**Background**

An integrator equips one airport terminal with self-driving, one-seat mobility pods for passengers who cannot walk far. The passenger boards at check-in with a cabin case and is driven to the gate, or steers by hand. The integrator brings its own navigation software and a proven sensor set. Its technicians keep the pods running on site.

**Goals**

- Carry a 120 kg rider and a 10 kg case of 455 x 325 x 190 mm.
- Board from either side, over a step of at most 175 mm.
- Reach 5 km/h on the level, climb 1:12 ramps fully loaded, and cross 20 mm thresholds.
- Drive for 2 hours between charges.
- Turn round in a corridor 2.7 m wide.
- Let one person push a dead pod aside without tools.
- Let one technician change the batteries with hand tools.

**Constraints**

- Driving straight, it passes a door 900 mm wide and 2,000 mm high. Length is at most 1,650 mm and empty mass at most 160 kg, for the terminal's lifts.
- Each armrest bears 500 N downward and 350 N sideways, and swings clear for a transfer. A hold in front of the rider bears a pull of 1,000 N.
- Emergency stops are in reach of rider, attendant and bystander, placed to ISO 13850.
- It carries the integrator's 3D lidar (100 mm diameter, 72 mm high), two depth cameras (90 x 25 x 25 mm), four corner obstacle sensors and a 228 x 162 mm tablet. The lidar must see over the seated rider.
- Use is indoors, on hard floors that are wet-cleaned. Supply is 24 V.
- Volume is 20 a year. Parts and labour should stay below 15,000 euros a pod, and body tooling below 30,000 euros in all.
- The maker is a small special-vehicle workshop. It cannot laminate glass fibre, and has no means to write off hardened moulds over so few pods.

# The design

## What the terminal asks of the wheels

At the limits the pod weighs 160 + 120 + 10 = 290 kg. On a 1:12 ramp, with 1% rolling resistance, it needs 290 x 9.81 x (0.083 + 0.01) = 265 N. On two 320 mm wheels that is 265 x 0.16 / 2 = 21 N m each.

For a threshold I assume a blow of 2.3 kN upward and 2.0 kN rearward on one front wheel, the angle at which a 200 mm wheel meets a 25 mm step.

## Turning, seeing and paying

| Choice | Taken | Rejected, and why |
|---|---|---|
| Steering | Two rear wheels driven at different speeds, two front casters | A steered front axle at 45° lock on this 885 mm wheelbase sweeps a radius of about 1.64 m, so it needs 3.3 m. Driven wheels amidships would stand in the side entrances. |
| Lidar | On an arch behind the seat | On the nose, the case and rider hide everything behind. |
| Body | Vacuum-formed ABS, with printed PA12 where shapes are undercut | Injection moulds would exceed the tooling budget. |
| Batteries | Two 12 V, 35 Ah lead units, in series for the 24 V asked | Lithium would be lighter, but the mass limit does not need it and the price aim speaks against it. |

The pod spins about its rear axle, and the nose corner sweeps sqrt(1,176² + 230²) = 1,198 mm. The rider's load acts 230 mm ahead of that axle. With its centre about 800 mm high, a 1:12 ramp moves it back by only 67 mm.

The lidar's window starts 1,685 mm up, about 1,130 mm above the cushion. The case stands in a well between the casters. Batteries and electronics fill the space under the seat, which leaves a flat floor at 154 mm, open on both sides.

## Drive wheels that also let go

A wheelchair gearmotor is the cheap, proven choice. Its 350 W at 3,400 rpm is 0.98 N m; through a 32:1 worm at 80% efficiency that gives 25 N m, against the 21 needed. The wheel turns at 106 rpm, or 6.4 km/h. The 2 N m spring brake holds 64 N m at the wheel.

If the drive wheels carried all 290 kg, each would bear 1.42 kN. The wheel stands 111 mm from the gearbox's middle and the bearings 37 mm either side of it, so the outer 6004 sees 1.42 x 148 / 74 = 2.8 kN, against a static rating of 5.0 kN.

Without power the spring brake locks the worm, so each gearbox has a clutch. One T-handle pulls both through Bowden cables. Its stroke is 18 mm; the wheels are free after 11, and the rest takes up slack.

## Casters under the blow

The cast fork turns on a 20 mm stem in two taper roller bearings 32004 X, whose middles stand 37 mm apart. At the lower bearing the blow gives 2.0 x 135.5 + 2.3 x 55 = 398 N m. In the stem that is 398,000 / 785 = 507 MPa, which calls for pre-hardened 42CrMo4. The same moment puts 398 / 0.037 = 10.8 kN on the upper bearing and, with the blow's own 2.0 kN, 12.8 kN on the lower one, under half its static rating of about 27 kN. Ball bearings 6004, of the same bore and outside, would see 11.9 kN against 5.0, and larger ones find no room, because the head tube has to fit beneath the nose. The sleeve between the inner rings is ground to the length that gives the preload. One weak spot remains: these bearings are open, and how to seal them against wash water, in the 4 mm between fork and head tube, must be worked out.

Laser-cut ribs and folded webs carry the head tube out from the rail. I estimate a peak of 340 MPa there, close to the 355 MPa yield, so this needs a test.

## What hands pull on

The front handrail hangs on an aluminium post of 80 x 50 x 4. A 1,000 N pull at the upper bar, 822 mm above the weld, gives 822,000 / 14,900 = 55 MPa, against about 115 MPa in weld-softened metal. That avoids heat treatment after welding.

Each armrest has a steel core inside printed shells. With 500 N at the core's end, the 30 x 20 x 2 arm sees 500 x 270 / 1,290 = 105 MPa. A lug meets a 16 mm pin at a lever of 31 mm from the pivot, with 202 / 0.031 = 6.5 kN. A second pin stops the arm past upright, where its own weight holds it.

## Twenty a year, without hard moulds

| Pieces | Material | Process and what it asks |
|---|---|---|
| Frame and seat tower | S355 box section | Sawn and welded; straight tubes, jig-drilled |
| Plates, ribs, gussets | S355 | Laser cut; flat |
| Arch hoops | S355 tube, 22 mm | Mandrel bent; constant section |
| Large panels, floor tub, nose | ABS, 3 mm | Vacuum formed; draft, and edges trimmed by router |
| Arch liners | ABS | Cut by router and bent hot |
| Crowns, corners, armrest shells | PA12 | Powder printed; no tool, undercuts free |
| Forks | A356 | Investment cast, then milled and reamed |
| Wheel hubs | C45 | Turned and broached |
| Column post | 6061-T6 | Sawn and welded to its foot |
| Cushions | Foam, plywood, fabric | Foam moulded, then bonded to a flat board |

Gearmotors, wheels, bearings, batteries, motor controller, computer, joystick and switches are bought. Of the electronics, only the interface board is our own.

## Wires out of sight

Two steel ducts under the floor lead to the nose. Lidar and rear light cables run down inside the right rear leg. The joystick's wires cross the armrest pivot in a slack loop round the hub. Battery leads are AWG6, behind a 60 A fuse and a 50 A breaker. Pressing any stop opens the contactor and drops the brakes, while the computer stays on.

## Building and reaching it again

The frame is welded, the head tubes are bored, and the frame is coated. Casters, gearmotors, batteries and the loaded electronics tray follow, then post, nose, floor and hoops. Wheels, armrests and seat come before the last skins.

For service the cushion tilts 3° and lifts off without tools. The seat deck, held by two screws, then slides out forward. That opens the electronics from above, and the batteries lift through the seat frame. Gearmotors drop out downward once their wheels and wheel guards are off.

## Verdict on each target

| Target | Verdict |
|---|---|
| 120 kg rider | Met: about 50 of 355 MPa in the seat rails (600 N at the middle of each, over 415 mm) |
| Case, 10 kg | Met: the well is 380 mm wide for its 325, and about 215 mm deep between column and band for its 190 |
| Step 175 mm | Met: 154 |
| 5 km/h; 1:12 ramp | Met by the motors: 6.4 km/h; 21 of 25 N m. The speed with bumpers is open: from 5 km/h the brakes' 2 x 64 / 0.16 = 800 N need 290 x 1.39² / (2 x 800) = 0.35 m, twice the length still free. Down the ramp, which takes 290 x 9.81 x 0.083 = 236 N of that, they need 0.50 m, and a wet floor can lengthen both. |
| 20 mm thresholds | Missed from a standstill: a 20 mm step asks 900 N x 0.077 m = 70 N m of each drive wheel, against a peak of 50, so it needs a run-up. The controller's limit of 36 A a motor must rise; its full 60 A give 50 x 60 / 36 = 83 N m, for which motors, gearboxes, fuse and breaker must be checked. So must the tyres' grip, as the edge asks a friction of 0.077 / 0.14 = 0.55. The swivel bearings carry the blow, with 12.8 of 27 kN; ribs and fork bores are to be tested |
| 2 h driving | To be tested: 840 Wh x 60% / about 200 W = 2.5 h |
| 2.7 m corridor | Met: 2.4 m |
| Dead pod pushed by hand | Met on the level: with both clutches open it rolls at 290 x 9.81 x 0.01 = 28 N. On a ramp no brake acts then, and how to hold the pod there must be worked out. |
| Battery change | Met: 10.5 kg each, hand tools |
| 900 x 2,000 mm door | Met driving straight: 784 wide, 1,737 high. After a turn a caster can reach 495 mm from the centre line, so the pod must straighten first. |
| Length 1,650 mm | Met: 1,482, from the fairing behind the backrest to the luggage band |
| Mass 160 kg | To be weighed: the budget is 127 kg, and the pieces add up to nearer 144 |
| Armrests swing clear | Met: by 100° |
| Armrest loads | Met in the steel, which yields at about 350 MPa: 500 N downward puts 6,500 x 11.5 / 402 = 186 MPa in the stop pin, and 350 N sideways 350 x 405 / 785 = 181 MPa in the 20 mm pivot axle. The shells reach 87 mm beyond the core and are to be tested |
| 1,000 N hold | To be tested; 55 MPa at the post's weld |
| Stops | Rider's met, at 741 mm. The bystander's is met on the right: it sits 896 mm up on the outside of the front leg, as on the inside it would be hidden from anyone on that side. On the left it is missed, and the left front leg needs a second. The attendant's is missed: at 355 mm it is below the 600 mm that the standard advises. None is on the back. The attendant's must move there, onto the fairing at about 950 mm. To be worked out are a further loop in the stop circuit for the left leg, and a way for the attendant's wires through the backrest's shell and brace. |
| Lidar view; sensors and tablet | Met: the lidar looks out about 1,130 mm above the cushion, where a tall man's head reaches about 970, and each unit has its mount |
| Wet-cleaned floors | Missed at the casters, whose swivel bearings lack seals. The rest is to be tested: the lowest electrics, the batteries, stand 64 mm up |
| Cost | Not costed: both the 15,000 euros a pod and the 30,000 for body tooling stay open until parts, labour and forming moulds are priced. Formed panels, wheelchair gearmotors and lead batteries serve it. |

Two more risks remain. There is no bumper, and the front sensors' views meet only 268 / tan 32.5° = 421 mm ahead of them, about 0.29 m before the nose. Nose and tail need pressure-sensitive bumpers in the stop circuit, the tail's reaching past the fairing and its stop, as the fairing stands 302 - 207 = 95 mm further back than the tail; their depth and the speed it allows must be worked out, within the 1,650 - 1,482 = 168 mm of length still free and the 2.7 m corridor. There is also no belt: the seat needs a lap belt, anchored to its steel frame, and its way past the seat deck and the cushion must be worked out. None of the changes asked for here is in the model below yet, and bumpers, belt, stops, swivel seals, current limit and a way to hold the declutched pod on a ramp must come before its release.

design.py (build123d, millimetres) builds the pieces and their assembly, and ends with product, the parts list, where each made piece names the folder of its shop programs. Its other words: bodies: what moves as one, the first standing still; joins: how the copies of a body hold; joints: a tree, each at 0 in the pose drawn; holds_by: the pair that keeps a setting, or hand, or load; stops: copies that meet at the end of a range; couples: gears, screws, belts and cables; rolls: how it runs on the floor; cables: drawn only; order: each copy with the way it comes from, and how far; show: about six seconds of the product at work; along: threaded on before the wire is fixed; carries: the load of its use; yearly: how many are made in a year; spec: the ratings, loads, sizes and flows of such a product; drives: what moves each axis; tools: tool points with their payload; unit: two parts of one bought reducer or screw; harnesses: wires and cables with their ends, holds and runs, cut to length. Part 1 of 5:

FILE: design.py
"""Autonomous indoor mobility pod: rear differential drive, two casters, lidar arch and luggage nose.

Pieces are drawn in vehicle lines: X forward from the rear axle, Y to the left, Z up from the floor.
POD turns them into the product's frame, in which the pod drives toward -y.
A profile is a list of corners (u, v) or (u, v, radius).
"""

import math
from functools import cache

from build123d import *


POD = Rot(0, 0, -90)
X, Y, Z = Vector(1, 0, 0), Vector(0, 1, 0), Vector(0, 0, 1)
SIDES = (1, -1)  # left, right
CUT, KEEP = Mode.SUBTRACT, Mode.INTERSECT

# Body
SKIN = 3
PRINT_WALL = 2.5
DRAFT = 1.5
EDGE_R = 7
SEAM = 0.6
LEAD_IN = 0.5
BODY_Y, SILL_Z, FLOOR_Z, DECK_Z = 385, 83, 154, 488
ARCH_T = 31
INNER_Y = BODY_Y - ARCH_T
WHEEL_ARCH_D, WHEEL_ARCH_X = 346, -5
FLOOR_BEND = (336, FLOOR_Z, 160)
REAR_KNEE = (-80, 1062, 330)
SLOPE = (REAR_KNEE[0] - FLOOR_BEND[0]) / (REAR_KNEE[1] - FLOOR_Z)

# Arches: half the front view, the legs' and the crown's side views, the chamfers at the rear and front edges
REAR = dict(front=[(BODY_Y, 1075, 300), (190, 1647, 115), (0, 1660, 1400)],
            side=[(-1, 40), (760, 40), (760, FLOOR_Z), FLOOR_BEND, REAR_KNEE, (-64, 1600), (-231, 1600), (-286, 1040, 300)],
            crown=[(-248, 1480), (-62, 1480), (-66, 1680), (-229, 1680)], chamfers=(7, 20), foot=DECK_Z + SEAM, seam=1529, lead=(204, 1552))
FRONT = dict(front=[(253, 735, 300), (185, 1087, 92), (0, 1097, 1500)],
             side=[(831, 240), (1056, 240), (1108, 722, 240), (968, 1060), (856, 1060), (961, 735, 240)],
             crown=[(886, 960), (1011, 960), (949, 1110), (839, 1110)], chamfers=(21, 7), foot=294, seam=993, lead=(181, 1015))
ARCHES = {"rear": REAR, "front": FRONT}
LENS_FROM, LENS_TO, LENS_T, STRIP_T = 8, 27, 5, 3

# Pedestal
NECK_Z, NECK_X, NECK_Y, PEDESTAL_R, BLEND_R = 410, 399, 214, 85, 18  # the undercut flare parts from the tub at the neck
PEDESTAL_LEAN, PEDESTAL_TAPER = 14, 5
TUB_REAR, TUB_FRONT, OPENING_Y = -112, 718, 257  # floor and nose are formed apart

# Nose
NOSE_TOP, NOSE_TIP, NOSE_LIP_Z = 283, 1176, 101
NOSE_REAR = ((667, SILL_Z), (817, NOSE_TOP))
NOSE_SHOULDER, NOSE_CORNER_Y = 1052, 252
WELL_Y, WELL_Z, RAMP_X, RAMP_FOOT = 190, 184, 862, (580, 124)
CASTER_ARCH = [(707, SILL_Z), (838, 216, 25), (1026, 216, 25), (1163, NOSE_LIP_Z)]
SHELF = [(846, 253.6), (842, 372, 8), (1003, 372, 25), (1056, 272, 10), (1056, 253.6)]
SHELF_Z = (295, 312, 320)
BAND_Z, BAND_ROOT_Z, BAND_T = (323, 398), (310, 405), 17
BAND_PEGS, PEG_D, PEG_FLATS = [(1049, 234, 322), (1055, 234, 392)], 14, 10  # each peg's screw is reached through the liner

# Tail
TAIL_X, TAIL_Y, TAIL_CORNER_R = -207, 252, 11
TAIL = [(-144, SILL_Z), (TAIL_X, 355), (TAIL_X, 428), (TUB_REAR, 462)]
LEDGE_Z, REAR_SENSOR_Z = 317, (355, 420)

# Drive wheels and gearmotors
WHEEL_D, TYRE_W, TRACK, DISC_D, KNOBS = 320, 62, 712, 248, 36
KNOB_ROWS, KNOB_SHARE = [(-4.5, 4.5, 12, -1), (7, 16, 14, -1), (19, 32, 17, -1), (24, 32, 31, 20)], 0.62  # staggered from crown to sidewall: across the tyre, and depth under its crown
RIM_D = 203  # ISO 5775 bead seat of a 62-203 tyre
AXLE_Z = WHEEL_D / 2
GEARBOX_Y, GEARBOX_TOP, WORM_DROP, RATIO = 245, 55, 45, 32
MOTOR_D, MOTOR_END, BRAKE_END, CAP_END = 80, 220, 250, 270
GEARBOX_DOWELS, HOOP_DOWEL, DOWEL_D = [(0, -30), (0, 30)], (120, 396), 6
RELEASE_ARM, RELEASE_Y, RELEASE_ANGLE, RELEASE_STROKE = 45, 62, 23, 18  # the clutch is free after 11 of the stroke, and the rest takes up lost motion
ABUTMENT_X, ADJUSTER_L, SHEATH_D, SHEATH_SEAT, SHEATH_PITCH = (47, 55), 20, 5, 8, 7  # each Bowden sheath ends on the floor of a socket
OUTPUT_BEARINGS, ROTOR_BEARINGS = (-43, 31), (-46, 47, 208)
SHAFT_D, KEY, KEYWAY_TO, KEY_AT = 17, 5, 10.8, 94  # DIN 6885 key 5 x 5 x 25
HUB = [(17.5, -36), (18, -35.5), (18, -18), (42, -18), (42, -8), (17.95, -8), (17.95, 3), (16.95, 4)]
BEARINGS = {"6000": (10, 26, 8), "6001": (12, 28, 8), "6004": (20, 42, 12), "32004": (20, 42, 15)}

# Casters
CASTER_D, CASTER_W, CASTER_HUB, TRAIL = 200, 48, 44, 55
SWIVEL_X, SWIVEL_Y = 940, 340
SWIVEL_POSE = {1: -25, -1: 28}
FORK_GAP, FORK_LEG, FORK_CROWN, FORK_TOP = 53, 9.5, 201, 224
FORK_THROAT_R, AXLE_HOLE = 14.5, 8.2
FORK_LANDS, LAND_TOP, LAND_MOUTH = 54.3, CASTER_D / 2 + 9, 88  # milled faces that take the wheel's stack of 54, with a lead-in under them
FORK_SIDE = [(-73, 95, 12), (-51, 80, 12), (21, 180, 30), (18, 240), (-18, 240), (-19, 192, 30)]
(STEM_D, _, SWIVEL_BEARING_W), (PILOT_D, CASTER_SEAT, CASTER_BEARING_W) = BEARINGS["32004"], BEARINGS["6001"]
HEAD_D, HEAD_Z, HEAD_SEAT, HEAD_BORE, HEAD_TIE_Z, HEAD_TIE_T = 48, (228, 280), 41.98, 38, 243, 4
STEM = [(12, FORK_CROWN - 4), (12, FORK_CROWN), (STEM_D / 2 + 0.025, FORK_CROWN), (STEM_D / 2 + 0.025, FORK_TOP - 1), (STEM_D / 2, FORK_TOP), (STEM_D / 2, 278), (STEM_D / 2 - 1, 279),
        (6, 279), (6, 301), (5, 302)]
HUB_BORE, SPACER_L = 24, CASTER_HUB - 2 * CASTER_BEARING_W
AXLE_SLEEVES = {"Axle collar": [(8, -5), (8, 0), (PILOT_D / 2 - 0.01, 0), (PILOT_D / 2 - 0.01, 6.5), (PILOT_D / 2 - LEAD_IN, 7)],  # its pilot stays in the bearing while the wheel goes in
                "Axle spacer": [(8, 0), (8, 7), (HUB_BORE / 2 - 0.4, 7), (HUB_BORE / 2 - 0.4, SPACER_L - 7), (8, SPACER_L - 7), (8, SPACER_L)]}  # its flange centres it in the hub
SLEEVES = {"Swivel washer": (25, 12.5, 7), "Swivel collar": (25, 20.2, 4), "Swivel spacer": (25, 20.2, HEAD_Z[1] - HEAD_Z[0] - 2 * SWIVEL_BEARING_W),
           "Shell spacer": (20, 6.6, 34), "Brace spacer": (20, 6.6, 29), "Brace boss": (16, 6.6, 15.5),
           "Bearer sleeve": (17.9, 11, 50), "Post sleeve": (13.9, 8.2, 25)}  # outside, bore, length

# Seat: the cushion's underside, and the backrest's parting plane (x to the left, y up the back, z forward)
SEAT_TILT, RECLINE = 3, 12.5
SEAT = Pos(0, 0, 452) * Rot(0, -SEAT_TILT, 0)
BACK = Pos(-62, 0, 479) * Rot(0, -RECLINE, 0) * Plane.YZ.location
CLOTH, SEAT_BOARD, BACK_BOARD, SEAT_WAIST = 1.5, 12, 9, 58
HEM, SEAT_PIN_X, SEAT_HOOK_X, SEAT_HOOK_PLAY, SEAT_LIFT = 15, 270, 150, 3, 3  # the cushion lifts off once its front is raised by this angle
SEAT_PLAN = [(40, 222, 44), (215, 244, 300), (420, 234, 80), (494, 130, 80)]
BACK_PLAN = [(214, 0, 44), (236, 130, 300), (238, 470, 420), (166, 704, 95)]
BACK_PANEL = [(-10, 222, 80), (95, 204, 78), (242, 124, 58), (506, 120, 36), (720, 114, 31)]  # height, half width, thickness
SEAT_ROWS = [(-4, 22, 0, 0), (25, 9, 0, 0), (SEAT_WAIST, 0, 0, 0), (77, 3, 1.5, 0.4), (87, 14, 2.5, 0.85), (92, 36, 3, 1)]  # height, inset, tilt, how far the face looks up
BACK_ROWS = [(-4, 0, 0, 0), (36, 1.5, 2, 0), (71, 5, 3.3, 0.25), (89, 16, 3.7, 0.75), (97, 36, 3.7, 1)]
PIPING_D, WELT_D = 3, 1.5  # the bolsters' top-stitched seams have a fine welt
PIPED_SEAMS = {"Seat": [(48, 119, 85), (481, 119, 107.7, 3), (495, 119, 85, 60), (495, 119, 46, 55), (467, 119, 13.5)],
               "Back": [*((wide, u, t + 1.6, 40) for u, wide, t in BACK_PANEL[1:4]), (113, 698, 33.1, 3), (113, 702, 22, 30), (113, 702, 4)]}
SHELL_DEPTH, SHELL_BLEND, SHELL_NOTCH, POST_NOTCH = 62, 16, 30, 33
SEAL_T, SEAL_GAP = 6, 4  # closed-cell foam, and the gap that it is squeezed into
SEAT_DECK_X, SEAT_DECK_Y, SPOUT = (-108, 188), OPENING_Y - SEAL_GAP, (-138, 238)  # the deck is a tray that drains behind the frame
CUSHION_FOOT, POST_SLOT_X = [(SEAT_DECK_X[1], 236), (57, 219, 26)], -50
SEAT_MAT, MAT_SOCKET, MAT_SOCKET_D = (200, 300, -90, 90), (250, -60), 16
BRACE = [(235, 432, 592, -94, -117), (INNER_Y - 2.5, 386, 611, -76, -89)]  # half width, lower and upper edge, the fairing's front and rear
BRACE_T = 3
BRACE_TABS, BRACE_TAB_SCREW, BRACE_LUG_T = (416, 576), -58, 5  # its ends are screwed from inboard to bosses that pass the legs' liners
FAIRING_SCREWS = [(side * 225, 545) for side in SIDES]  # reached from the front, beside the backrest

# Armrests
PIVOT_X, PIVOT_Y, PIVOT_Z, HUB_R, ARM_RANGE = -80, 256, 665, 52, 100
ARM_Y, ARM_SEAM_Z = (260, 342), 736
PIVOT_PLATE_D, PIVOT_PLATE_T, ARM_HUB_D, ARM_HUB_BORE, ARM_HUB_L, LUG_Y = 97, 12, 31.8, 23, 60.5, 263.5
PIVOT_L, BUSH_FLANGE = 64, 1.5  # the hub has 0.5 of end play
FLANGE_L, FLANGE_T, FLANGE_SLOT, FLANGE_BOLTS = 104, 10, 10, (-38, 38)  # each armrest comes off forward, with its pivot
PIVOT_AXLE = [(14, -PIVOT_PLATE_T - 3), (14, -PIVOT_PLATE_T), (9.98, -PIVOT_PLATE_T), (9.98, PIVOT_L - 1), (9, PIVOT_L)]
CRANK_BOX, CRANK_ANGLE, CRANK_TAIL, CRANK_TOP = (30, 50, 2.5, 4), 38, 26, 758
CORE_BOX, CORE_Y, CORE_Z, CORE_END = (20, 30, 2, 4), 300, 739, 325
LUG_ANGLE, LUG_W, STOP_R, STOP_D, SWITCH_R = -70, 20, 36, 16, 29
STOP_PIN = [(9, -PIVOT_PLATE_T - 3), (9, -PIVOT_PLATE_T), (STOP_D / 2 - 0.02, -PIVOT_PLATE_T), (STOP_D / 2 - 0.02, 16 - LEAD_IN), (STOP_D / 2 - LEAD_IN, 16)]
ARM_BOSSES = (130, 220, 310)
JOYSTICK, JOYSTICK_SCREWS = Vector(369, -287, 760), (-23, 23)
ARM_STOP_AT, ARM_STOP_HOLE, ARM_STOP_SEAT = (265, -ARM_Y[0], 741), 16.2, 26  # the rider's stop button, IEC 60947-5-1

# Column, handrail and display
COLUMN = [(878, 68), (892, 83), (908, 83), (944, 42)]
COLUMN_TOP, COLUMN_RAKE, COLUMN_SPLIT, COLUMN_SHEET, CAP_T = 1032, 38, 900, 1.5, 7
FORMERS = (230, 620, 890)  # the cover is screwed to the lower two, behind the suitcase
BAR_X, BAR_Y, BAR_Z, GRIP_X, GRIP_END = 856, 248, (742, 982), 718, 775
BAR_D, GRIP_D = 32, 30
CLAMP_W, CLAMP_H, CLAMP_CAP = 80, 54, 30
CLAMP_GAP, CLAMP_SEAT, CLAMP_BORE = 1, 14, 9.5
DISPLAY, DISPLAY_SIZE = Pos(752, 0, 963) * Rot(0, 5, 0), (228, 162, 9)

# Sensors and the suitcase
LIDAR_X, LIDAR_D, LIDAR_H = -150, 100, 72
CAMERA_AT, CAMERA_YAW, CAMERA_DIP, STALK_X, STALK_Z, STALK_L = (1043, 318, 682), 50, 18, 996, 691, 20
STALK_D, STALK_ROOT, STALK_SPIGOT, DOUBLER_T = 28, 7, 15, 4
STALK = [(11, -STALK_ROOT - DOUBLER_T), (11.4, 0.4 - STALK_ROOT - DOUBLER_T), (11.4, -STALK_ROOT), (STALK_D / 2, -STALK_ROOT), (STALK_D / 2, STALK_L), (11.4, STALK_L),
         (11.4, STALK_L + STALK_SPIGOT - 0.4), (11, STALK_L + STALK_SPIGOT)]
STALK_HOLE, STALK_BORE, CAMERA_SOCKET = 23, 18.5, (23, 0, -21)
FRONT_SENSOR, DROP_DIP, LANE_TOE = [(945, 255), (942, 318, 6), (980, 322, 6), (1018, 304, 6), (1042, 282, 4), (1042, 255)], 15, 10
REAR_SENSOR = [(-116, 255), (-116, 376, 3), (-203, 378, 3), (-214, 367, 3), (-214, 255, 3)]
SUITCASE = (950, 1130, 163, 205, 658)  # rear, front, half width, bottom, top

# Frame
RAIL_BOX, TOWER_BOX, BEAM_BOX, STUB_BOX, POST_BOX = (30, 50, 2, 4), (25, 25, 2, 4), (25, 25, 2.5, 4), (25, 25, 3, 5), (80, 50, 4, 6)  # width, height, wall, corner
RAIL_Y, RAIL_TOP, RAIL_X = 155, 148, (-120, 1140)
RAIL_OUT, RAIL_IN, RAIL_MID = RAIL_Y + 15, RAIL_Y - 15, RAIL_TOP - 25
BOX, _, BOX_WALL, _ = TOWER_BOX
_, POST_DEPTH, POST_WALL, _ = POST_BOX
COLUMN_FOOT_T = 12  # post and foot carry the handrail as welded, with no heat treatment
BATTERY_BEARERS, COLUMN_BEARERS, RIBS, FLOOR_ARMS, LUGGAGE_BEARERS = (150, 390), (855, 945), (843, 1015), (470, 640), (975, 1085)
RIB_T, WEB_T, WEB_Y, HEAD_WEB_Y, CASTER_PLATE_Y = 6, 3, 206, 299, (200, 356)
BEAM_X, BEAM_Z, FRONT_LEG_X, DUCT_X = 50, 221, 340, (430, 735)
BEAM_Y, BEAM_CAP_T, GUSSET_T, WELD_CHAMFER = 309, 5, 4, 1.2
SENSOR_BEAM_Y, SENSOR_BEAM_Z, SEAT_RAIL_X, COLUMN_BOLT_Y, HOOP_BEAMS = 345, 337, -100, 52, (-20, 110)
HOOP_D, HOOP_X = 22, {"rear": (-20, -205, LIDAR_X), "front": (950, 1032, 915)}  # at the foot, the knee and the crown
HOOP_FOOT_Z, HOOP_FOOT_T, HOOP_CROWN_R, PAD_L = 362, 6, 1100, 50
PADS = {"rear": (DECK_Z, 800, 1200, REAR["seam"] - 5), "stay": (DECK_Z, 720), "front": (450, 610, FRONT["seam"] - 6)}
LEG_RIBS, LEG_RIB_REACH = [("Hoop stay", 640), ("Hoop stay", 810), ("Hoop stay", 965), ("Rear hoop", 1150), ("Rear hoop", 1310)], 100  # they carry the edge that a rider grips
EDGING_W, EDGING_T = 34, 5
SADDLES, SADDLE_W, CROWN_WAY = (-98, -50, 0, 50, 98), 8, {"rear": Z * 250, "front": Vector(-88, 0, 240)}  # the front crown's ribs, and the way that each crown lifts off
BATTERY, BATTERY_X, BATTERY_Z, TERMINAL_X = (196, 131, 165), 270, 64, 75  # size U1
BATTERY_PAD = 4  # 6 mm foam, squeezed
FUSE_REACH, FUSE_H, LUG_T, CONTACTOR_STUD = 34, 14, 1.5, 18  # the battery fuse and the bypass diode lie under M6 nuts
NUT_T, NUT_FLANGE, STUD_L = 6, (14.2, 1.1), 12  # DIN 6923 M6
TRAY, TRAY_Z, MOUNT_Y = (-61, 165, 310), 269, 135
BOARD, BOARD_X, BOARD_T, STANDOFF = (90, 240), -5, 1.6, 8
HORN_D, HORN_H, HORN_Y, HORN_EARS = 42, 18, 60, (-27, 27)

# Long printed pieces lie slantwise in the powder bed, by these angles
NESTING = {"Rear crown": (50, 0, 0), "Front crown": (-34, 35, -41), "Luggage band": (5, 49, 53), "Brace fairing": (49, 0, 90),
           "Left armrest top": (-36, 28, 57), "Right armrest top": (36, 28, -57), "Left armrest shell": (39, 34, -55), "Right armrest shell": (-39, 34, 55)}

GROMMETS = {"Grommet": (22, 6, 18), "Display grommet": (18, COLUMN_SHEET + POST_WALL, 14.5), "Pivot grommet": (14, PIVOT_PLATE_T, 4)}  # hole, wall, bore
COUNTERSINK = 9  # ISO 10642 M4
RIVET_NUTS, RIVET_HEAD = {4: (6, 9), 5: (7, 10.5), 6: (9, 12)}, 1.5  # thread: hole and length as set; depth of the 90 degree head
DIAMOND_HEAD, DIAMOND_LAND, DIAMOND_FLANK, DIAMOND_PRESS = 6, 1, 30, 0.02  # the second pin of a pair is relieved, and takes up the error in their distance
CLINCH_HOLE = 5.4  # self-clinching nut M4
MAGNET_D, MAGNET_T = 20, 5
FLATS = {3: 5.5, 6: 10, 8: 13, 10: 16, 12: 18}
PITCH = {3: 0.5, 4: 0.7, 5: 0.8, 6: 1, 8: 1.25, 10: 1.5, 12: 1.75}
CLEARANCE = {2.9: 3.4, 3: 3.4, 3.5: 4, 4: 4.5, 4.2: 4.8, 5: 5.5, 6: 6.6, 8: 9, 10: 11}


def corners(points, inset=0, closed=True):
    """Each corner of a profile moved inward (an open one: to its left), as one point or as the three points of its arc."""
    spots, found = [Vector(p[0], p[1]) for p in points], []
    hand = math.copysign(1, sum(a.cross(b).Z for a, b in zip(spots, spots[1:] + spots[:1]))) if closed else 1
    for i, spot in enumerate(spots):
        a, b = (spot - spots[i - 1]).normalized(), (spots[(i + 1) % len(spots)] - spot).normalized()
        if not closed:
            a, b = (b if i == 0 else a), (a if i == len(spots) - 1 else b)
        turn = math.atan2(a.cross(b).Z, a.dot(b))
        radius = points[i][2] - inset * math.copysign(1, turn * hand) if len(points[i]) > 2 else 0
        found.append(rounded(spot + Z.cross(a + b) * (hand * inset / (1 + a.dot(b))), a, b, radius))
    return found


def rounded(spot, a, b, radius):
    """The corner between the directions a and b."""
    if radius <= 0:
        return (spot,)
    half = math.radians(a.get_angle(b)) / 2
    run = radius * math.tan(half)
    return spot - a * run, spot + (b - a).normalized() * (radius / math.cos(half) - radius), spot + b * run


def chain(found, closed=True):
    """The lines and arcs through corners."""
    run = []
    for i, corner in enumerate(found):
        if len(corner) > 1:
            run.append(Edge.make_three_point_arc(*corner))
        if closed or i < len(found) - 1:
            run.append(Edge.make_line(corner[-1], found[(i + 1) % len(found)][0]))
    return Wire(run)


def outline(points, inset=0):
    """The sketch of a profile."""
    return Face(chain(corners(points, inset)))


def ribbon(points, start, end):
    """The sketch of a strip along an open profile, between two distances to its left."""
    return Face(chain(corners(points, start, False) + [c[::-1] for c in corners(points, end, False)[::-1]]))


def oblong(u0, u1, v0, v1, radius=0):
    return [(u, v, radius) if radius else (u, v) for u, v in ((u0, v0), (u1, v0), (u1, v1), (u0, v1))]


def both_u(half):
    """A profile and its mirror image about u = 0."""
    return half + [(-p[0], *p[1:]) for p in half[::-1] if p[0]]


def both_v(half):
    """A profile and its mirror image about v = 0."""
    return half + [(p[0], -p[1], *p[2:]) for p in half[::-1] if p[1]]


def across(axis, at):
    """The sketch plane across an axis: (y, z) for X, (x, z) for Y, (x, y) for Z."""
    return Plane.YZ.offset(at) if axis == X else Plane.XZ.offset(-at) if axis == Y else Plane.XY.offset(at)


def tan(degrees):
    return math.tan(math.radians(degrees))


def polar(radius, degrees):
    return radius * math.cos(math.radians(degrees)), radius * math.sin(math.radians(degrees))


def sided(point, side):
    x, y, z = point
    return Vector(x, side * y, z)


def spot(place, *point):
    """A point of a placed frame."""
    return (place * Pos(*point)).position


def way(place, *direction):
    """A direction of a placed frame."""
    return spot(place, *direction) - place.position


def facing(point, direction):
    """The place whose z runs along a direction."""
    return Plane(Vector(point), z_dir=direction).location


def pad(axis, profile, start, end, mode=Mode.ADD, inset=0):
    """Feature: a profile or sketch extruded along an axis."""
    sketch = outline(profile, inset) if isinstance(profile, list) else profile
    extrude(across(axis, start) * sketch, end - start, dir=axis, mode=mode)


def block(x0, x1, y0, y1, z0, z1, mode=Mode.ADD):
    """Feature: a block between its six faces."""
    pad(Z, oblong(x0, x1, y0, y1), z0, z1, mode)


def layers(axis, rows, mode=Mode.ADD, ruled=True):
    """Feature: a loft through rows of (station, profile, inset)."""
    add(Solid.make_loft([across(axis, at) * chain(corners(profile, inset)) for at, profile, inset in rows], ruled), mode=mode)


def rods(points, direction, d, length, mode=Mode.ADD):
    """Feature: a round boss at each point."""
    add([Solid.make_cylinder(d / 2, length, Plane(Vector(p), z_dir=direction)) for p in points], mode=mode)


def bores(points, direction, d, depth):
    """Feature: a hole from each point."""
    rods(points, direction, d, depth, CUT)


def turned(profile, mode=Mode.ADD):
    """Feature: a profile of (radius, z) revolved about Z."""
    revolve(Plane.XZ * outline(profile), Axis.Z, mode=mode)


def facet(a, b, c, inset=0, sides=SIDES):
    """Feature: cuts off what lies outboard of the plane through three points."""
    normal = (Vector(b) - Vector(a)).cross(Vector(c) - Vector(a)).normalized()
    normal *= math.copysign(1, normal.Y)
    for side in sides:
        split(bisect_by=Plane(sided(Vector(a) - normal * inset, side), z_dir=sided(normal, side)), keep=Keep.BOTTOM)


def folded(axis, line, thickness, limit):
    """Feature: sheet to the left of a bent line, as far as a solid reaches, with square-cut edges."""
    plane = across(axis, -2000)
    for edge in chain(corners(line, 0, False), False).edges():
        edge = plane * edge
        for face in (Face.extrude(edge, axis * 4000) & limit).faces():
            left = plane.z_dir.cross(edge % 0.5)
            add(Solid.thicken(face, math.copysign(thickness, face.normal_at().dot(left))))


def other_hand(piece, plane=Plane.XZ):
    with BuildPart() as part:
        mirror(piece, about=plane)
    return part.part


def nested(piece, name):
    with BuildPart() as part:
        add((Rot(*NESTING[name]) * piece).solids())
    return part.part


def bored(outside, bore, lead=LEAD_IN):
    """The section of a turned piece whose bore has a lead-in at each end."""
    r, low, high = bore / 2, outside[0][1], outside[-1][1]
    return [(r, low + lead), (r + lead, low), *outside, (r + lead, high), (r, high - lead)]


def route(points):
    """The centre line of a bent tube through (x, y, z, radius)."""
    spots = [Vector(p[:3]) for p in points]
    bends = [rounded(b, (b - a).normalized(), (c - b).normalized(), p[3]) for a, b, c, p in zip(spots, spots[1:], spots[2:], points[1:])]
    return chain([spots[:1], *bends, spots[-1:]], False)


# Lines and places that follow from the sizes


def arch_line(arch):
    """The outer front view, from the left foot to the right."""
    half = ARCHES[arch]["front"]
    return both_u([(half[0][0], 0), *half])


def arch_inset(arch, inset):
    line = arch_line(arch)
    return [(c[0].X, c[0].Y, *(r - inset for r in p[2:])) for c, p in zip(corners([p[:2] for p in line], inset, False), line)]


def hoop_line(arch):
    """A hoop's centre line, midway between the arch's skins."""
    (foot_x, knee_x, top_x), (_, knee, corner, apex, *_) = HOOP_X[arch], arch_inset(arch, ARCH_T / 2)
    feet = [(foot_x, knee[0], HOOP_FOOT_Z, 0)] if arch == "rear" else [(foot_x, knee[0], HEAD_Z[1] + 8, 0), (foot_x, knee[0], HOOP_FOOT_Z, 100)]
    half = [*feet, (knee_x, *knee[:2], 180 if arch == "rear" else 100), (top_x, *corner[:2], round(corner[2] + 1))]
    return [*half, (top_x, *apex[:2], HOOP_CROWN_R), *((x, -y, z, r) for x, y, z, r in half[::-1])]


def on_line(points, z):
    """The point at a height on the left half of a centre line, and the line's direction there."""
    a, b = next((Vector(a[:3]), Vector(b[:3])) for a, b in zip(points, points[1:]) if a[2] <= z <= b[2])
    return a + (b - a) * ((z - a.Z) / (b.Z - a.Z)), (b - a).normalized()


def along(start, direction, up=Z):
    """The place of a sawn tube: its x runs along the direction."""
    return Plane(Vector(start), direction, up).location


def pad_place(line, z, side):
    """A skin pad lies against the back of its tube, flat to both skins."""
    point, run = on_line(BENT[{"rear": "Rear hoop", "front": "Front hoop", "stay": "Hoop stay"}[line]][2], z)
    out = run.cross(X).normalized()
    return along(sided(point + run.cross(out) * (HOOP_D + BOX) / 2 - run * PAD_L / 2, side), sided(run, side), sided(out, side))


def leg_rib_place(tube, z, side):
    """A leg rib stands square on the front of its tube."""
    point, run = on_line(BENT[tube][2], z)
    return Plane(sided(point, side), sided(run.cross(X).cross(run), side), sided(run, side) * side).location


def column_rake(drop=0):
    return Plane((COLUMN[0][0], 0, COLUMN_TOP), z_dir=(tan(COLUMN_RAKE), 0, 1)).offset(-drop)


def outward(x, y, z):
    """A left and a right place, each with its z pointing outward."""
    return [Pos(x, side * y, z) * Rot(-90 * side, 0, 0) for side in SIDES]


def upright(y, thickness):
    """The left and right places of a plate that is drawn in side view."""
    return [across(Y, at).location for at in (y + thickness, -y)]


def flipped(z, thickness):
    """The places of a level plate: the right one is the left one turned over."""
    return [Pos(0, 0, z), Pos(0, 0, z + thickness) * Rot(180, 0, 0)]


def each(places, *shifts):
    return [place * shift for place in places for shift in shifts]


def up(*heights):
    return [Pos(0, 0, z) for z in heights]


def on_pedestal(x, z):
    """A place on the pedestal's left wall."""
    return facing((x, NECK_Y + (NECK_Z - z) * tan(2) + (NECK_X - x) * tan(PEDESTAL_TAPER), z), (tan(PEDESTAL_TAPER), 1, tan(2)))


def on_slope(y, z):
    """A place on the body's sloping front, left of the pedestal; its x runs across the vehicle."""
    return Plane((slope_x(z), y, z), Y, (1, 0, -SLOPE)).location


def slope_x(z):
    """Where the sloping front of the body lies at a height."""
    return FLOOR_BEND[0] + SLOPE * (z - FLOOR_Z)


def on_hoop(arch, z, fore, aside=0):
    """In side view, where a plate that stands aside from a hoop's middle meets its front (1) or back (-1)."""
    point, run = on_line(hoop_line(arch), z)
    return point.X + fore * math.sqrt((HOOP_D / 2) ** 2 - aside ** 2) / run.Z, z


def on_front_liner(x, z):
    """A place on the inner face of the right front leg, above its knee; its x runs forward."""
    point, run = on_line([(x, -y, height) for y, height, *_ in arch_inset("front", ARCH_T)], z)
    return Plane(point, X, run.cross(X)).location


def on_back(up, fore, radius=0):
    """A corner in side view, from the backrest's lines."""
    x, _, z = spot(BACK, 0, up, fore)
    return x, z, radius


def under_ramp(x):
    """A point of the ramp plate's underside."""
    foot_x, foot_z = RAMP_FOOT
    return x, foot_z + (x - foot_x) * (WELL_Z - foot_z) / (RAMP_X - foot_x) - 2 * SKIN - 0.2


def outrigger_rib(x, *belly):
    """From the rail, under the luggage well, to the caster plate; its belly clears the swivelling wheel."""
    top, well = HEAD_Z[1] - 6, round(min(under_ramp(x)[1] + 1, WELL_Z - 6))
    return [(110, RAIL_TOP), (RAIL_OUT, RAIL_TOP), (RAIL_OUT, 102), (186, 102, 3), *belly, (SWIVEL_Y + 2, HEAD_TIE_Z - 3, 5), (SWIVEL_Y + 2, top), (CASTER_PLATE_Y[0], top),
            (196, well, 12), (135, well, 5), (110, RAIL_TOP + 8)]


def under_seat(x):
    """The height of a seat rail's underside."""
    return SEAT.position.Z + x * tan(SEAT_TILT) - BOX / math.cos(math.radians(SEAT_TILT))


HERE, OVER = [Location()], Rot(180, 0, 0)
FRONT_Y = FRONT["front"][0][0]
HOOP_Y = BODY_Y - ARCH_T / 2
FOOT_Y = HOOP_Y - HOOP_D / 2 - HOOP_FOOT_T
REAR_LEG_X, SENSOR_BEAM_X, FLOOR_ARM_END = -BEAM_X - BOX, -BEAM_X - 2 * BOX, INNER_Y - 2
POST_REAR, COLUMN_GRIP = COLUMN[0][0] + COLUMN_SHEET, COLUMN_FOOT_T + RAIL_BOX[1]
POST_X, POST_Z, POST_DROP = POST_REAR + POST_DEPTH / 2, RAIL_TOP + COLUMN_FOOT_T, CAP_T + 7
PIVOT_UP = spot(BACK.inverse(), PIVOT_X, 0, PIVOT_Z).Y
PIVOT_LEAD, FLANGE_Y = spot(BACK, 0, PIVOT_UP, -BOX / 2), RAIL_Y + BOX / 2
BACK_POST = (-spot(SEAT.inverse() * BACK, 0, 0, -BOX / 2).Z / math.cos(math.radians(RECLINE - SEAT_TILT)), 600)
DECK_POST = spot(SEAT, HOOP_BEAMS[0], 300, -BOX)
STOP_LEAD = math.degrees(math.asin((LUG_W + STOP_D) / 2 / STOP_R))
STOPS = [Vector(PIVOT_X, PIVOT_Z) + polar(STOP_R, a) for a in (LUG_ANGLE - STOP_LEAD, LUG_ANGLE + ARM_RANGE + STOP_LEAD)]
STAY_TOP = [point + Y.cross(run) * HOOP_D for point, run in (on_line(hoop_line("rear"), z) for z in (900, 990))]
BENT = {"Rear hoop": (HOOP_D, 2, hoop_line("rear")), "Front hoop": (HOOP_D, 2.5, hoop_line("front")),
        "Hoop stay": (HOOP_D, 2, [(125, HOOP_Y, HOOP_FOOT_Z), (*STAY_TOP[0], 100), tuple(STAY_TOP[1])]),
        "Handrail bar": (BAR_D, 2, [(GRIP_END, BAR_Y, 0), (BAR_X, BAR_Y, 0, 48), (BAR_X, -BAR_Y, 0, 48), (GRIP_END, -BAR_Y, 0)]),
        "Handrail grip": (GRIP_D, 2, [(GRIP_END, 0, BAR_Z[0]), (GRIP_X, 0, BAR_Z[0], 52), (GRIP_X, 0, BAR_Z[1], 52), (GRIP_END, 0, BAR_Z[1])])}  # diameter, wall, centre line
LIDAR_Z = (route(hoop_line("rear")) @ 0.5).Z + HOOP_D / 2 + 12
LIDAR_DOWELS, LIDAR_LEAD = [(38, 0), (0, -38)], Vector(LIDAR_X - 28, 0, LIDAR_Z)
CAMERAS = [Pos(sided(CAMERA_AT, side)) * Rot(0, 0, side * CAMERA_YAW) * Rot(0, CAMERA_DIP, 0) * Plane.YZ.location for side in SIDES]
CAMERA = CAMERAS[0]
FRONT_SENSOR_LEAD, REAR_SENSOR_LEAD = Vector(997, 277, SHELF_Z[2]), Vector(REAR_SENSOR[0][0], 300, 388)
CORE_TIE, TRAY_TIES, TIE_X = (-28, 690), (108, 124), TRAY[1] - 10
LEG_HOLE, RIB_HOLE, DISPLAY_HOLE = (898, 238), (236, 232), Vector(COLUMN[0][0] - 1, 0, 943)
BAY = (RIBS[0] + RIB_T / 2, RIBS[1] - RIB_T / 2)  # between an outrigger's ribs
STOP_BUTTON, POWER_BUTTON, CHARGE_SOCKET = on_pedestal(296, 355), on_pedestal(308, 313), on_pedestal(330, 275)
BREAKER, FREEWHEEL, ARM_STOP = on_slope(288, 350), on_slope(292, 268), facing(ARM_STOP_AT, Y)
BREAKER_STUDS, FREEWHEEL_L = [(0, -25, -50), (0, 25, -50)], 50
FRONT_STOP = on_front_liner(950, 890) * Pos(0, 0, -ARCH_T) * OVER  # a bystander's stop button, at a height that ISO 13850 asks
PANEL_HOLES = [(STOP_BUTTON, 22.3), (POWER_BUTTON, 22.3), (CHARGE_SOCKET, 24), (BREAKER, 12.2), (FREEWHEEL, 16.2)]  # IEC 60947-5-1 and XLR
CORNER_SCREWS, SHELF_SCREWS, PAN_SCREWS, ARM_SCREW_Y = (278, 328), [(878, 280), (996, 345)], [(290, 200), (410, 60)], 282
CLAMP_HOLES, CAP_HOLES = ([(x, y) for x in (-wide, wide) for y in (-20.5, 20.5)] for wide in (20, 30))
SEAT_PINS, HOOK_BOLTS = [(SEAT_PIN_X, s * RAIL_Y) for s in SIDES], [(SEAT_HOOK_X + 32, s * 20) for s in SIDES]
BACK_BOLTS, BRACE_BOLTS = ([(s * RAIL_Y, u) for s in SIDES for u in heights] for heights in ((90, 420), (475, 550)))
GUSSET_Y, DOUBLER_Y, BRACE_Y = BAND_PEGS[0][1] + PEG_FLATS / 2, FRONT_Y - STALK_ROOT - DOUBLER_T, BRACE[1][0]
GUSSET_EDGE, DOUBLER_EDGE = ([on_hoop("front", z, fore, y - FRONT_Y + ARCH_T / 2) for z in heights] for fore, y, heights in ((1, GUSSET_Y, (695, 376, 348, HEAD_Z[1] + 8)), (-1, DOUBLER_Y, (650, 702))))
BOARD_HOLES = [(x, y) for x in (-40, 40) for y in (-115, 0, 115)]
FAN_HOLES = [(x, y) for x in (-25, 25) for y in (-25, 25)]
FOOT_WINDOW = [(882, 222, 5), (1010, 222, 5), (1010, 310, 5), (955, 310), (955, 355, 13), (925, 355, 13), (925, 310), (882, 310, 5)]
NOSE_WINDOWS = [FOOT_WINDOW, [(p[0], -p[1], *p[2:]) for p in FOOT_WINDOW], oblong(POST_REAR - 1, POST_REAR + POST_DEPTH + 1, -42, 42, 5)]
GEARBOXES = [Pos(0, side * GEARBOX_Y, AXLE_Z) for side in SIDES]
MOTORS = each(GEARBOXES, Pos(0, 0, -WORM_DROP) * Plane.YZ.location)  # z forward along the motor, y up
SHAFTS, WHEELS, PIVOTS = outward(0, GEARBOX_Y, AXLE_Z), outward(0, TRACK / 2, AXLE_Z), outward(PIVOT_X, PIVOT_Y, PIVOT_Z)
ARM_SWITCHES = [place * Rot(0, 0, -side * LUG_ANGLE) * Pos(SWITCH_R, 0) for place, side in zip(PIVOTS, SIDES)]
SIDE_MAGNETS = outward(38, FOOT_Y + HOOP_FOOT_T, 399)
CASTERS = [Pos(SWIVEL_X, side * SWIVEL_Y) * Rot(0, 0, SWIVEL_POSE[side]) for side in SIDES]
CASTER_AXLES = [place * Pos(-TRAIL, 0, CASTER_D / 2) * Rot(90, 0, 0) * Rot(0, 90 + 90 * side, 0) for place, side in zip(CASTERS, SIDES)]
BATTERIES = [Pos(BATTERY_X, side * BATTERY[1] / 2, BATTERY_Z) * Rot(0, 0, 90 - 90 * side) for side in SIDES]
MOUNTS = [Pos(x, side * MOUNT_Y, BEAM_Z + BOX) for x in (-BEAM_X, BEAM_X) for side in SIDES]

# Bought units on the electronics tray: middle, size and the two screw holes
UNITS = {"Computer": ((112, 0), (96, 120, 60), [(0, -66), (0, 66)]), "Ethernet switch": ((-22, -235), (56, 100, 25), [(0, -56), (0, 56)]),
         "Motor controller": ((92, -232), (130, 130, 36), [(0, -71), (0, 71)]),
         "Contactor": ((124, 205), (50, 56, 56), [(-31, 0), (31, 0)]), "Fuse block": ((20, 235), (80, 90, 28), [(0, -51), (0, 51)])}
FINS = {"Computer": (7.5, 20), "Motor controller": (4, 8)}  # width and depth of the grooves

# Their sockets and terminals: unit, kind, point and the way that the wire leaves
SOCKETS = {
    "computer power": ("Computer", "Micro-Fit 2x2", (-30, 60, 30), Y), "left camera": ("Computer", "USB-A", (0, 60, 30), Y), "right camera": ("Computer", "USB-A", (0, -60, 30), -Y),
    "display": ("Computer", "USB-A", (48, 0, 22), X), "computer lan": ("Computer", "RJ45", (-32, -60, 26), -Y),
    "switch lan": ("Ethernet switch", "RJ45", (17, 50, 15), Y), "switch lidar": ("Ethernet switch", "RJ45", (-2, 50, 15), Y), "switch power": ("Ethernet switch", "Micro-Fit 2x1", (-18, 50, 15), Y),
    "controller minus": ("Motor controller", "ferrule", (65, 52, 16), X), "controller plus": ("Motor controller", "ferrule", (65, 32, 16), X),
    "left motor": ("Motor controller", "ferrule", (65, 2, 16), X), "right motor": ("Motor controller", "ferrule", (65, -38, 16), X),
    "controller return": ("Motor controller", "ferrule", (36, 65, 18), Y), "controller can": ("Motor controller", "Micro-Fit 2x3", (-20, 65, 20), Y),
    "contactor in": ("Contactor", "ring M6", (0, CONTACTOR_STUD, 59), X), "contactor out": ("Contactor", "ring M6", (0, -CONTACTOR_STUD, 59), -Y),
    "contactor coil": ("Contactor", "Micro-Fit 2x1", (-25, -18, 46), -X),
    "fuse plus": ("Fuse block", "ring M6", (28, -12, 31), X), "fuse minus": ("Fuse block", "ring M6", (2, -35, 31), -Y),
    "fuse board": ("Fuse block", "Mini-Fit 2x1", (-25, -45, 16), -Y), "fuse charger": ("Fuse block", "Mini-Fit 2x1", (-40, 10, 16), -X),
}
MOUTHS = {"USB-A": (13, 6, 24), "RJ45": (12, 9, 4), "Micro-Fit 2x2": (7, 7, 12), "Micro-Fit 2x3": (10, 7, 12), "Micro-Fit 2x1": (4, 7, 12), "Mini-Fit 2x1": (5.5, 10, 18)}


def on_unit(name, x=0, y=0, z=0):
    return Vector(*UNITS[name][0], TRAY_Z) + (x, y, z)


FAN = Pos(on_unit("Computer", z=UNITS["Computer"][1][2]))
HORN = Pos(SENSOR_BEAM_X, HORN_Y, SENSOR_BEAM_Z - BOX / 2) * OVER
BYPASS = Pos(on_unit("Contactor", z=SOCKETS["contactor in"][2][2]))
BATTERY_FUSE = BATTERIES[0] * Pos(-TERMINAL_X, 0, BATTERY[2] + 5)
POWER_STUDS = [  # the unit, the place on its stud's seat, and how many lugs lie there
    *((SOCKETS[name][0], Pos(on_unit(SOCKETS[name][0], *SOCKETS[name][2])), lugs) for name, lugs in (("contactor in", 3), ("contactor out", 2), ("fuse plus", 1), ("fuse minus", 1))),
    ("Battery fuse", BATTERY_FUSE * Pos(0, FUSE_REACH, FUSE_H), 1), *(("Breaker", BREAKER * Pos(stud) * OVER, 1) for stud in BREAKER_STUDS)]
CRANK = Pos(PIVOT_X, 0, PIVOT_Z) * Rot(0, -CRANK_ANGLE, 0)
CORE_START = PIVOT_X + (CORE_Z - PIVOT_Z) / tan(CRANK_ANGLE) + CRANK_BOX[1] / 2 / math.sin(math.radians(CRANK_ANGLE))

# Sawn tubes: section, length, the mitres at its start and end, and its places
TUBES = {
    "Rail": (RAIL_BOX, RAIL_X[1] - RAIL_X[0], 0, 0, [along((RAIL_X[0], s * RAIL_Y, RAIL_MID), X) for s in SIDES]),
    "Cross member": (RAIL_BOX, 2 * RAIL_IN, 0, 0, [along((x, -RAIL_IN, RAIL_MID), Y) for x in (REAR_LEG_X, RIBS[1])]),
    "Battery bearer": (RAIL_BOX, 2 * RAIL_IN, 0, 0, [along((x, -RAIL_IN, RAIL_MID), Y) for x in BATTERY_BEARERS]),
    "Column bearer": (RAIL_BOX, 2 * RAIL_IN, 0, 0, [along((x, -RAIL_IN, RAIL_MID), Y) for x in COLUMN_BEARERS]),
    "Luggage bearer": (RAIL_BOX, 40, 0, 0, [along((x - 20, s * (RAIL_OUT - 25), RAIL_TOP + 15), X, Y) for s in SIDES for x in LUGGAGE_BEARERS]),
    "Floor arm": (TOWER_BOX, FLOOR_ARM_END - RAIL_OUT, 0, 0, [along((x, s * RAIL_OUT, RAIL_TOP - BOX / 2), Y * s) for s in SIDES for x in FLOOR_ARMS]),
    "Floor bearer": (TOWER_BOX, 2 * RAIL_IN, 0, 0, [along((x, -RAIL_IN, RAIL_TOP - BOX / 2), Y) for x in (*FLOOR_ARMS, TUB_FRONT - 1)]),
    "Cable duct": (TOWER_BOX, DUCT_X[1] - DUCT_X[0], 0, 0, [along((DUCT_X[0], s * (RAIL_OUT + BOX / 2), RAIL_MID - BOX / 2), X) for s in SIDES]),
    "Rear tower leg": (TOWER_BOX, under_seat(REAR_LEG_X) - RAIL_TOP, 0, SEAT_TILT, [along((REAR_LEG_X, s * RAIL_Y, RAIL_TOP), Z, X) for s in SIDES]),
    "Front tower leg": (TOWER_BOX, under_seat(FRONT_LEG_X) - RAIL_TOP, 0, SEAT_TILT, [along((FRONT_LEG_X, s * RAIL_Y, RAIL_TOP), Z, X) for s in SIDES]),
    "Beam post": (TOWER_BOX, BEAM_Z + BOX - RAIL_TOP, 0, 0, [along((BEAM_X + BOX, s * RAIL_Y, RAIL_TOP), Z, X) for s in SIDES]),
    "Drive beam": (BEAM_BOX, 2 * BEAM_Y, 0, 0, [along((x, -BEAM_Y, BEAM_Z + BOX / 2), Y) for x in (-BEAM_X, BEAM_X)]),
    "Tail beam": (TOWER_BOX, 2 * SENSOR_BEAM_Y, 0, 0, [along((SENSOR_BEAM_X, -SENSOR_BEAM_Y, SENSOR_BEAM_Z), Y)]),
    "Seat rail": (TOWER_BOX, 465, 0, 0, [SEAT * Pos(SEAT_RAIL_X, s * RAIL_Y, -BOX / 2) for s in SIDES]),
    "Hoop beam": (BEAM_BOX, 2 * (FOOT_Y - 8), 0, 0, [SEAT * along((x, 8 - FOOT_Y, -1.5 * BOX), Y) for x in HOOP_BEAMS]),
    "Deck post": (TOWER_BOX, DECK_Z - SKIN - 0.2 - DECK_POST.Z, SEAT_TILT, 0, [along(sided(DECK_POST, s), Z, X) for s in SIDES]),
    "Back post": (TOWER_BOX, BACK_POST[1] - BACK_POST[0], SEAT_TILT - RECLINE, 0, [BACK * along((s * RAIL_Y, BACK_POST[0], -BOX / 2), Y) for s in SIDES]),
    "Back rail": (TOWER_BOX, 2 * RAIL_Y - BOX, 0, 0, [BACK * Pos(BOX / 2 - RAIL_Y, u, -BOX / 2) for u in (PIVOT_UP, BACK_POST[1] - 15)]),
    "Pivot stub": (STUB_BOX, PIVOT_Y - PIVOT_PLATE_T - FLANGE_Y - FLANGE_T, 0, 0, [BACK * along((s * (FLANGE_Y + FLANGE_T), PIVOT_UP, -BOX / 2), X * s) for s in SIDES]),
    "Armrest crank": (CRANK_BOX, CRANK_TAIL + (CRANK_TOP - PIVOT_Z) / math.sin(math.radians(CRANK_ANGLE)), 0, CRANK_ANGLE - 90, [CRANK * Pos(-CRANK_TAIL, s * CORE_Y) for s in SIDES]),
    "Armrest core": (CORE_BOX, CORE_END - CORE_START, 90 - CRANK_ANGLE, 0, [Pos(CORE_START, s * CORE_Y, CORE_Z) for s in SIDES]),
    "Column post": (POST_BOX, COLUMN_TOP - (POST_X - COLUMN[0][0]) * tan(COLUMN_RAKE) - POST_DROP / math.cos(math.radians(COLUMN_RAKE)) - POST_Z, 0, -COLUMN_RAKE, [along((POST_X, 0, POST_Z), Z, X)]),
    "Rear skin pad": (TOWER_BOX, PAD_L, 0, 0, [pad_place(line, z, s) for s in SIDES for line in ("rear", "stay") for z in PADS[line]]),
    "Front skin pad": (TOWER_BOX, PAD_L, 0, 0, [pad_place("front", z, s) for s in SIDES for z in PADS["front"]]),
}

# Cable, key and sleeve holes through one wall of a tube: point, direction, diameter
TUBE_HOLES = {
    "Back post": [*(((PIVOT_UP + u - BACK_POST[0], side * BOX / 2, 0), Y * -side, round(SLEEVES["Post sleeve"][0])) for u in FLANGE_BOLTS for side in SIDES),
                  *(((u - BACK_POST[0], 0, -BOX / 2), Z, 12) for _, u in BACK_BOLTS[:2])],
    "Seat rail": [((SEAT_PIN_X - SEAT_RAIL_X, 0, face * BOX / 2), Z * -face, 14) for face in SIDES],
    "Armrest crank": [((CRANK_TAIL, face * CRANK_BOX[0] / 2, 0), Y * -face, round(ARM_HUB_D)) for face in SIDES],
    "Tail beam": [((SENSOR_BEAM_Y + side * y, -BOX / 2, 0), Y, 10) for side in SIDES for y in CORNER_SCREWS],
    "Column bearer": [((RAIL_IN + side * COLUMN_BOLT_Y, 0, face * RAIL_BOX[1] / 2), Z * -face, round(SLEEVES["Bearer sleeve"][0])) for side in SIDES for face in SIDES],
    "Column post": [((DISPLAY_HOLE.Z - POST_Z, 0, -POST_DEPTH / 2), Z, 18), *(((z + dz - POST_Z, y, POST_DEPTH / 2), -Z, 12) for z in BAR_Z for y, dz in CLAMP_HOLES if z + dz < BAR_Z[1])],
}

# Flat pieces: thickness, outline (a profile, or x, y, diameter), openings and places
PLATES = {
    "Gearbox plate": (6, oblong(-62, 62, -54, 54, 6), [(*p, DOWEL_D) for p in GEARBOX_DOWELS], each(GEARBOXES, *up(GEARBOX_TOP))),
    "Hoop plate": (8, [(-40, 392, 6), (0, 360, 6), (82, 360, 6), (134, 384, 6), (134, 441, 6), (-40, 436, 6)], [(*HOOP_DOWEL, DOWEL_D)], upright(FOOT_Y - 8, 8)),
    **{name: (RIB_T, outrigger_rib(x, *belly), openings, [Pos(x - s * RIB_T / 2, 0) * Rot(0, 0, 90 - 90 * s) * Plane.YZ.location for s in SIDES]) for name, x, belly, openings in (
        ("Outrigger knee", RIBS[0], [(236, 163, 60), (282, 202, 60)], [(*RIB_HOLE, 22)]),  # the rear one takes most of a threshold's blow
        ("Outrigger rib", RIBS[1], [(210, 152, 40), (240, 182, 60)], [[(220, 198, 6), (306, 256, 6), (220, 256, 8)]]))},

    "Caster plate": (6, oblong(RIBS[0] - 4, RIBS[1] + 8, *CASTER_PLATE_Y, 8), [(SWIVEL_X, SWIVEL_Y, HEAD_D + 0.3), (*LEG_HOLE, 22), (FRONT_SENSOR_LEAD.X, FRONT_SENSOR_LEAD.Y, 22), oblong(936, 978, 216, 278, 10)],
                     flipped(HEAD_Z[1] - 6, 6)),
    "Head tie": (HEAD_TIE_T, [(BAY[0], HEAD_WEB_Y - 3), (BAY[1], HEAD_WEB_Y - 3), (BAY[1], 337), (990, 337, 20), (960, 374, 20), (920, 374, 20), (890, 337, 20), (BAY[0], 337)],
                 [(SWIVEL_X, SWIVEL_Y, HEAD_D + 0.3)], flipped(HEAD_TIE_Z, HEAD_TIE_T)),
    "Head web": (WEB_T, oblong(*BAY, HEAD_TIE_Z + HEAD_TIE_T, HEAD_Z[1] - 6), [], upright(HEAD_WEB_Y, WEB_T)),
    "Beam cap": (BEAM_CAP_T, oblong(-BOX / 2, BOX / 2, -BOX / 2, BOX / 2, 4), [], each(outward(0, BEAM_Y, BEAM_Z + BOX / 2), Pos(-BEAM_X, 0), Pos(BEAM_X, 0))),
    "Wheel guard": (SKIN, [(-108, 88, 6), (180, 88, 20), (180, 352, 20), (-84, 352, 6), (-84, LEDGE_Z - 2, 4), (-108, LEDGE_Z - 2, 6)], [(0, AXLE_Z, 32)], upright(BEAM_Y + BEAM_CAP_T, SKIN)),
    "Pivot plate": (PIVOT_PLATE_T, (PIVOT_X, PIVOT_Z, PIVOT_PLATE_D), [(PIVOT_LEAD.X, PIVOT_LEAD.Z, 14), (ARM_SWITCHES[0].position.X, ARM_SWITCHES[0].position.Z, 3), (PIVOT_X, PIVOT_Z, 20),
                                                                     *((p.X, p.Y, STOP_D) for p in STOPS)], upright(PIVOT_Y - PIVOT_PLATE_T, PIVOT_PLATE_T)),
    "Pivot flange": (FLANGE_T, both_u([(FLANGE_SLOT / 2, -0.5, 4.8), (FLANGE_SLOT / 2, -BOX / 2), (FLANGE_L / 2, -BOX / 2, 8), (FLANGE_L / 2, BOX / 2, 8)]), [],
                     [BACK * Plane((s * FLANGE_Y, PIVOT_UP, -BOX / 2), Y * s, X * s).location for s in SIDES]),
    "Crank cap": (2, oblong(-40, 40, -14, 14, 3), [], [Pos(PIVOT_X + (CRANK_TOP - PIVOT_Z) / tan(CRANK_ANGLE), s * CORE_Y, CRANK_TOP) for s in SIDES]),
    "Post gusset": (BOX_WALL, [*((x, under_seat(x) + z, 3) for x, z in ((-97, 23), (-97, 3), (-35, 3), (-35, 21))), on_back(-32, -2, 4), on_back(40, -2, 4), on_back(40, -23, 4), on_back(-8, -23, 10)], [],
                    [upright(y, BOX_WALL)[k] for k in (0, 1) for y in (FLANGE_Y, FLANGE_Y - BOX - BOX_WALL)]),
    "Column foot": (COLUMN_FOOT_T, oblong(COLUMN_BEARERS[0] - 17, COLUMN_BEARERS[1] + 17, -70, 70, 8), [oblong(POST_X - 13, POST_X + 13, -25, 25, 8)], up(RAIL_TOP)),
    "Stop lug": (8, [(*tuple(spot(Pos(PIVOT_X, PIVOT_Z) * Rot(0, 0, LUG_ANGLE), u, v))[:2], r) for u, v, r in both_v([(-24, 24, 23), (10, 24, 12), (24, LUG_W / 2, 3), (42, LUG_W / 2, 3)])],
                 [(PIVOT_X, PIVOT_Z, round(ARM_HUB_D))], upright(LUG_Y, 8)),
    "Rear hoop foot": (HOOP_FOOT_T, [(-38, 356, 6), (146, 356, 6), (104, 448, 6), (-62, 448, 6)],
                       [[(HOOP_DOWEL[0] + u, HOOP_DOWEL[1] + v, r) for u, v, r in both_v([(-3.1, 3.1, 3), (3, 3.1, 0), (15, 8, 0)])]], upright(FOOT_Y, HOOP_FOOT_T)),
    "Brace lug": (BRACE_LUG_T, [on_hoop("rear", 860, -1), on_hoop("rear", 1026, -1), on_back(594, -34, 6), on_back(594, -71, 6), on_back(558, -71, 6), on_back(530, -32, 10),
                                on_back(460, -30, 10), on_back(434, -71, 6), on_back(398, -71, 6)], [], upright(HOOP_Y - BRACE_LUG_T / 2, BRACE_LUG_T)),
    "Front hoop foot": (8, [(912, 224, 6), (1008, 224, 6), (1008, 262, 6), (982, 262, 4), (982, 307, 6), (912, 307, 6)], [], flipped(HEAD_Z[1], 8)),
    "Leg rib": (3, [(6, -BOX / 2), (LEG_RIB_REACH - EDGING_W, -BOX / 2), (LEG_RIB_REACH - EDGING_W, EDGING_T - BOX / 2), (LEG_RIB_REACH, EDGING_T - BOX / 2), (LEG_RIB_REACH, -4),
                    (LEG_RIB_REACH - 17, BOX / 2), (6, BOX / 2)], [(0, 0, HOOP_D), oblong(24, 60, -5, 5, 4)], [leg_rib_place(*rib, s) for s in SIDES for rib in LEG_RIBS]),
    "Hoop gusset": (GUSSET_T, [(1006, HEAD_Z[1] + 8), (1058, 308, 8), (1064, 402, 40), (1044, 690, 4), *GUSSET_EDGE], [[(974, 304, 5), (1000, 304, 5), (1037, 324, 5), (1041, 400, 30), (1032, 540, 4), (1014, 540, 4), (974, 362, 5)]],
                    upright(GUSSET_Y, GUSSET_T)),
    "Lidar plate": (12, (0, 0, LIDAR_D - 2), [oblong(-LIDAR_D, LIDAR_LEAD.X - LIDAR_X + 10, -LIDAR_D, 10, 6), *((*p, 4) for p in LIDAR_DOWELS)], [Pos(LIDAR_X, 0, LIDAR_Z - 12)]),
    "Stalk doubler": (DOUBLER_T, [*DOUBLER_EDGE, (1008, 711, 4), (976, 711, 12), (976, 676, 20)], [(STALK_X, STALK_Z, STALK_HOLE)], upright(DOUBLER_Y, DOUBLER_T)),
    "Floor plate": (3, oblong(442, 712, -350, 350, 8), [], up(RAIL_TOP)),
    "Luggage plate": (3, both_v([(1125, 180, 8), (868, 180, 8), (868, 75, 8), (935, 75, 8)]), [], up(WELL_Z - 6)),
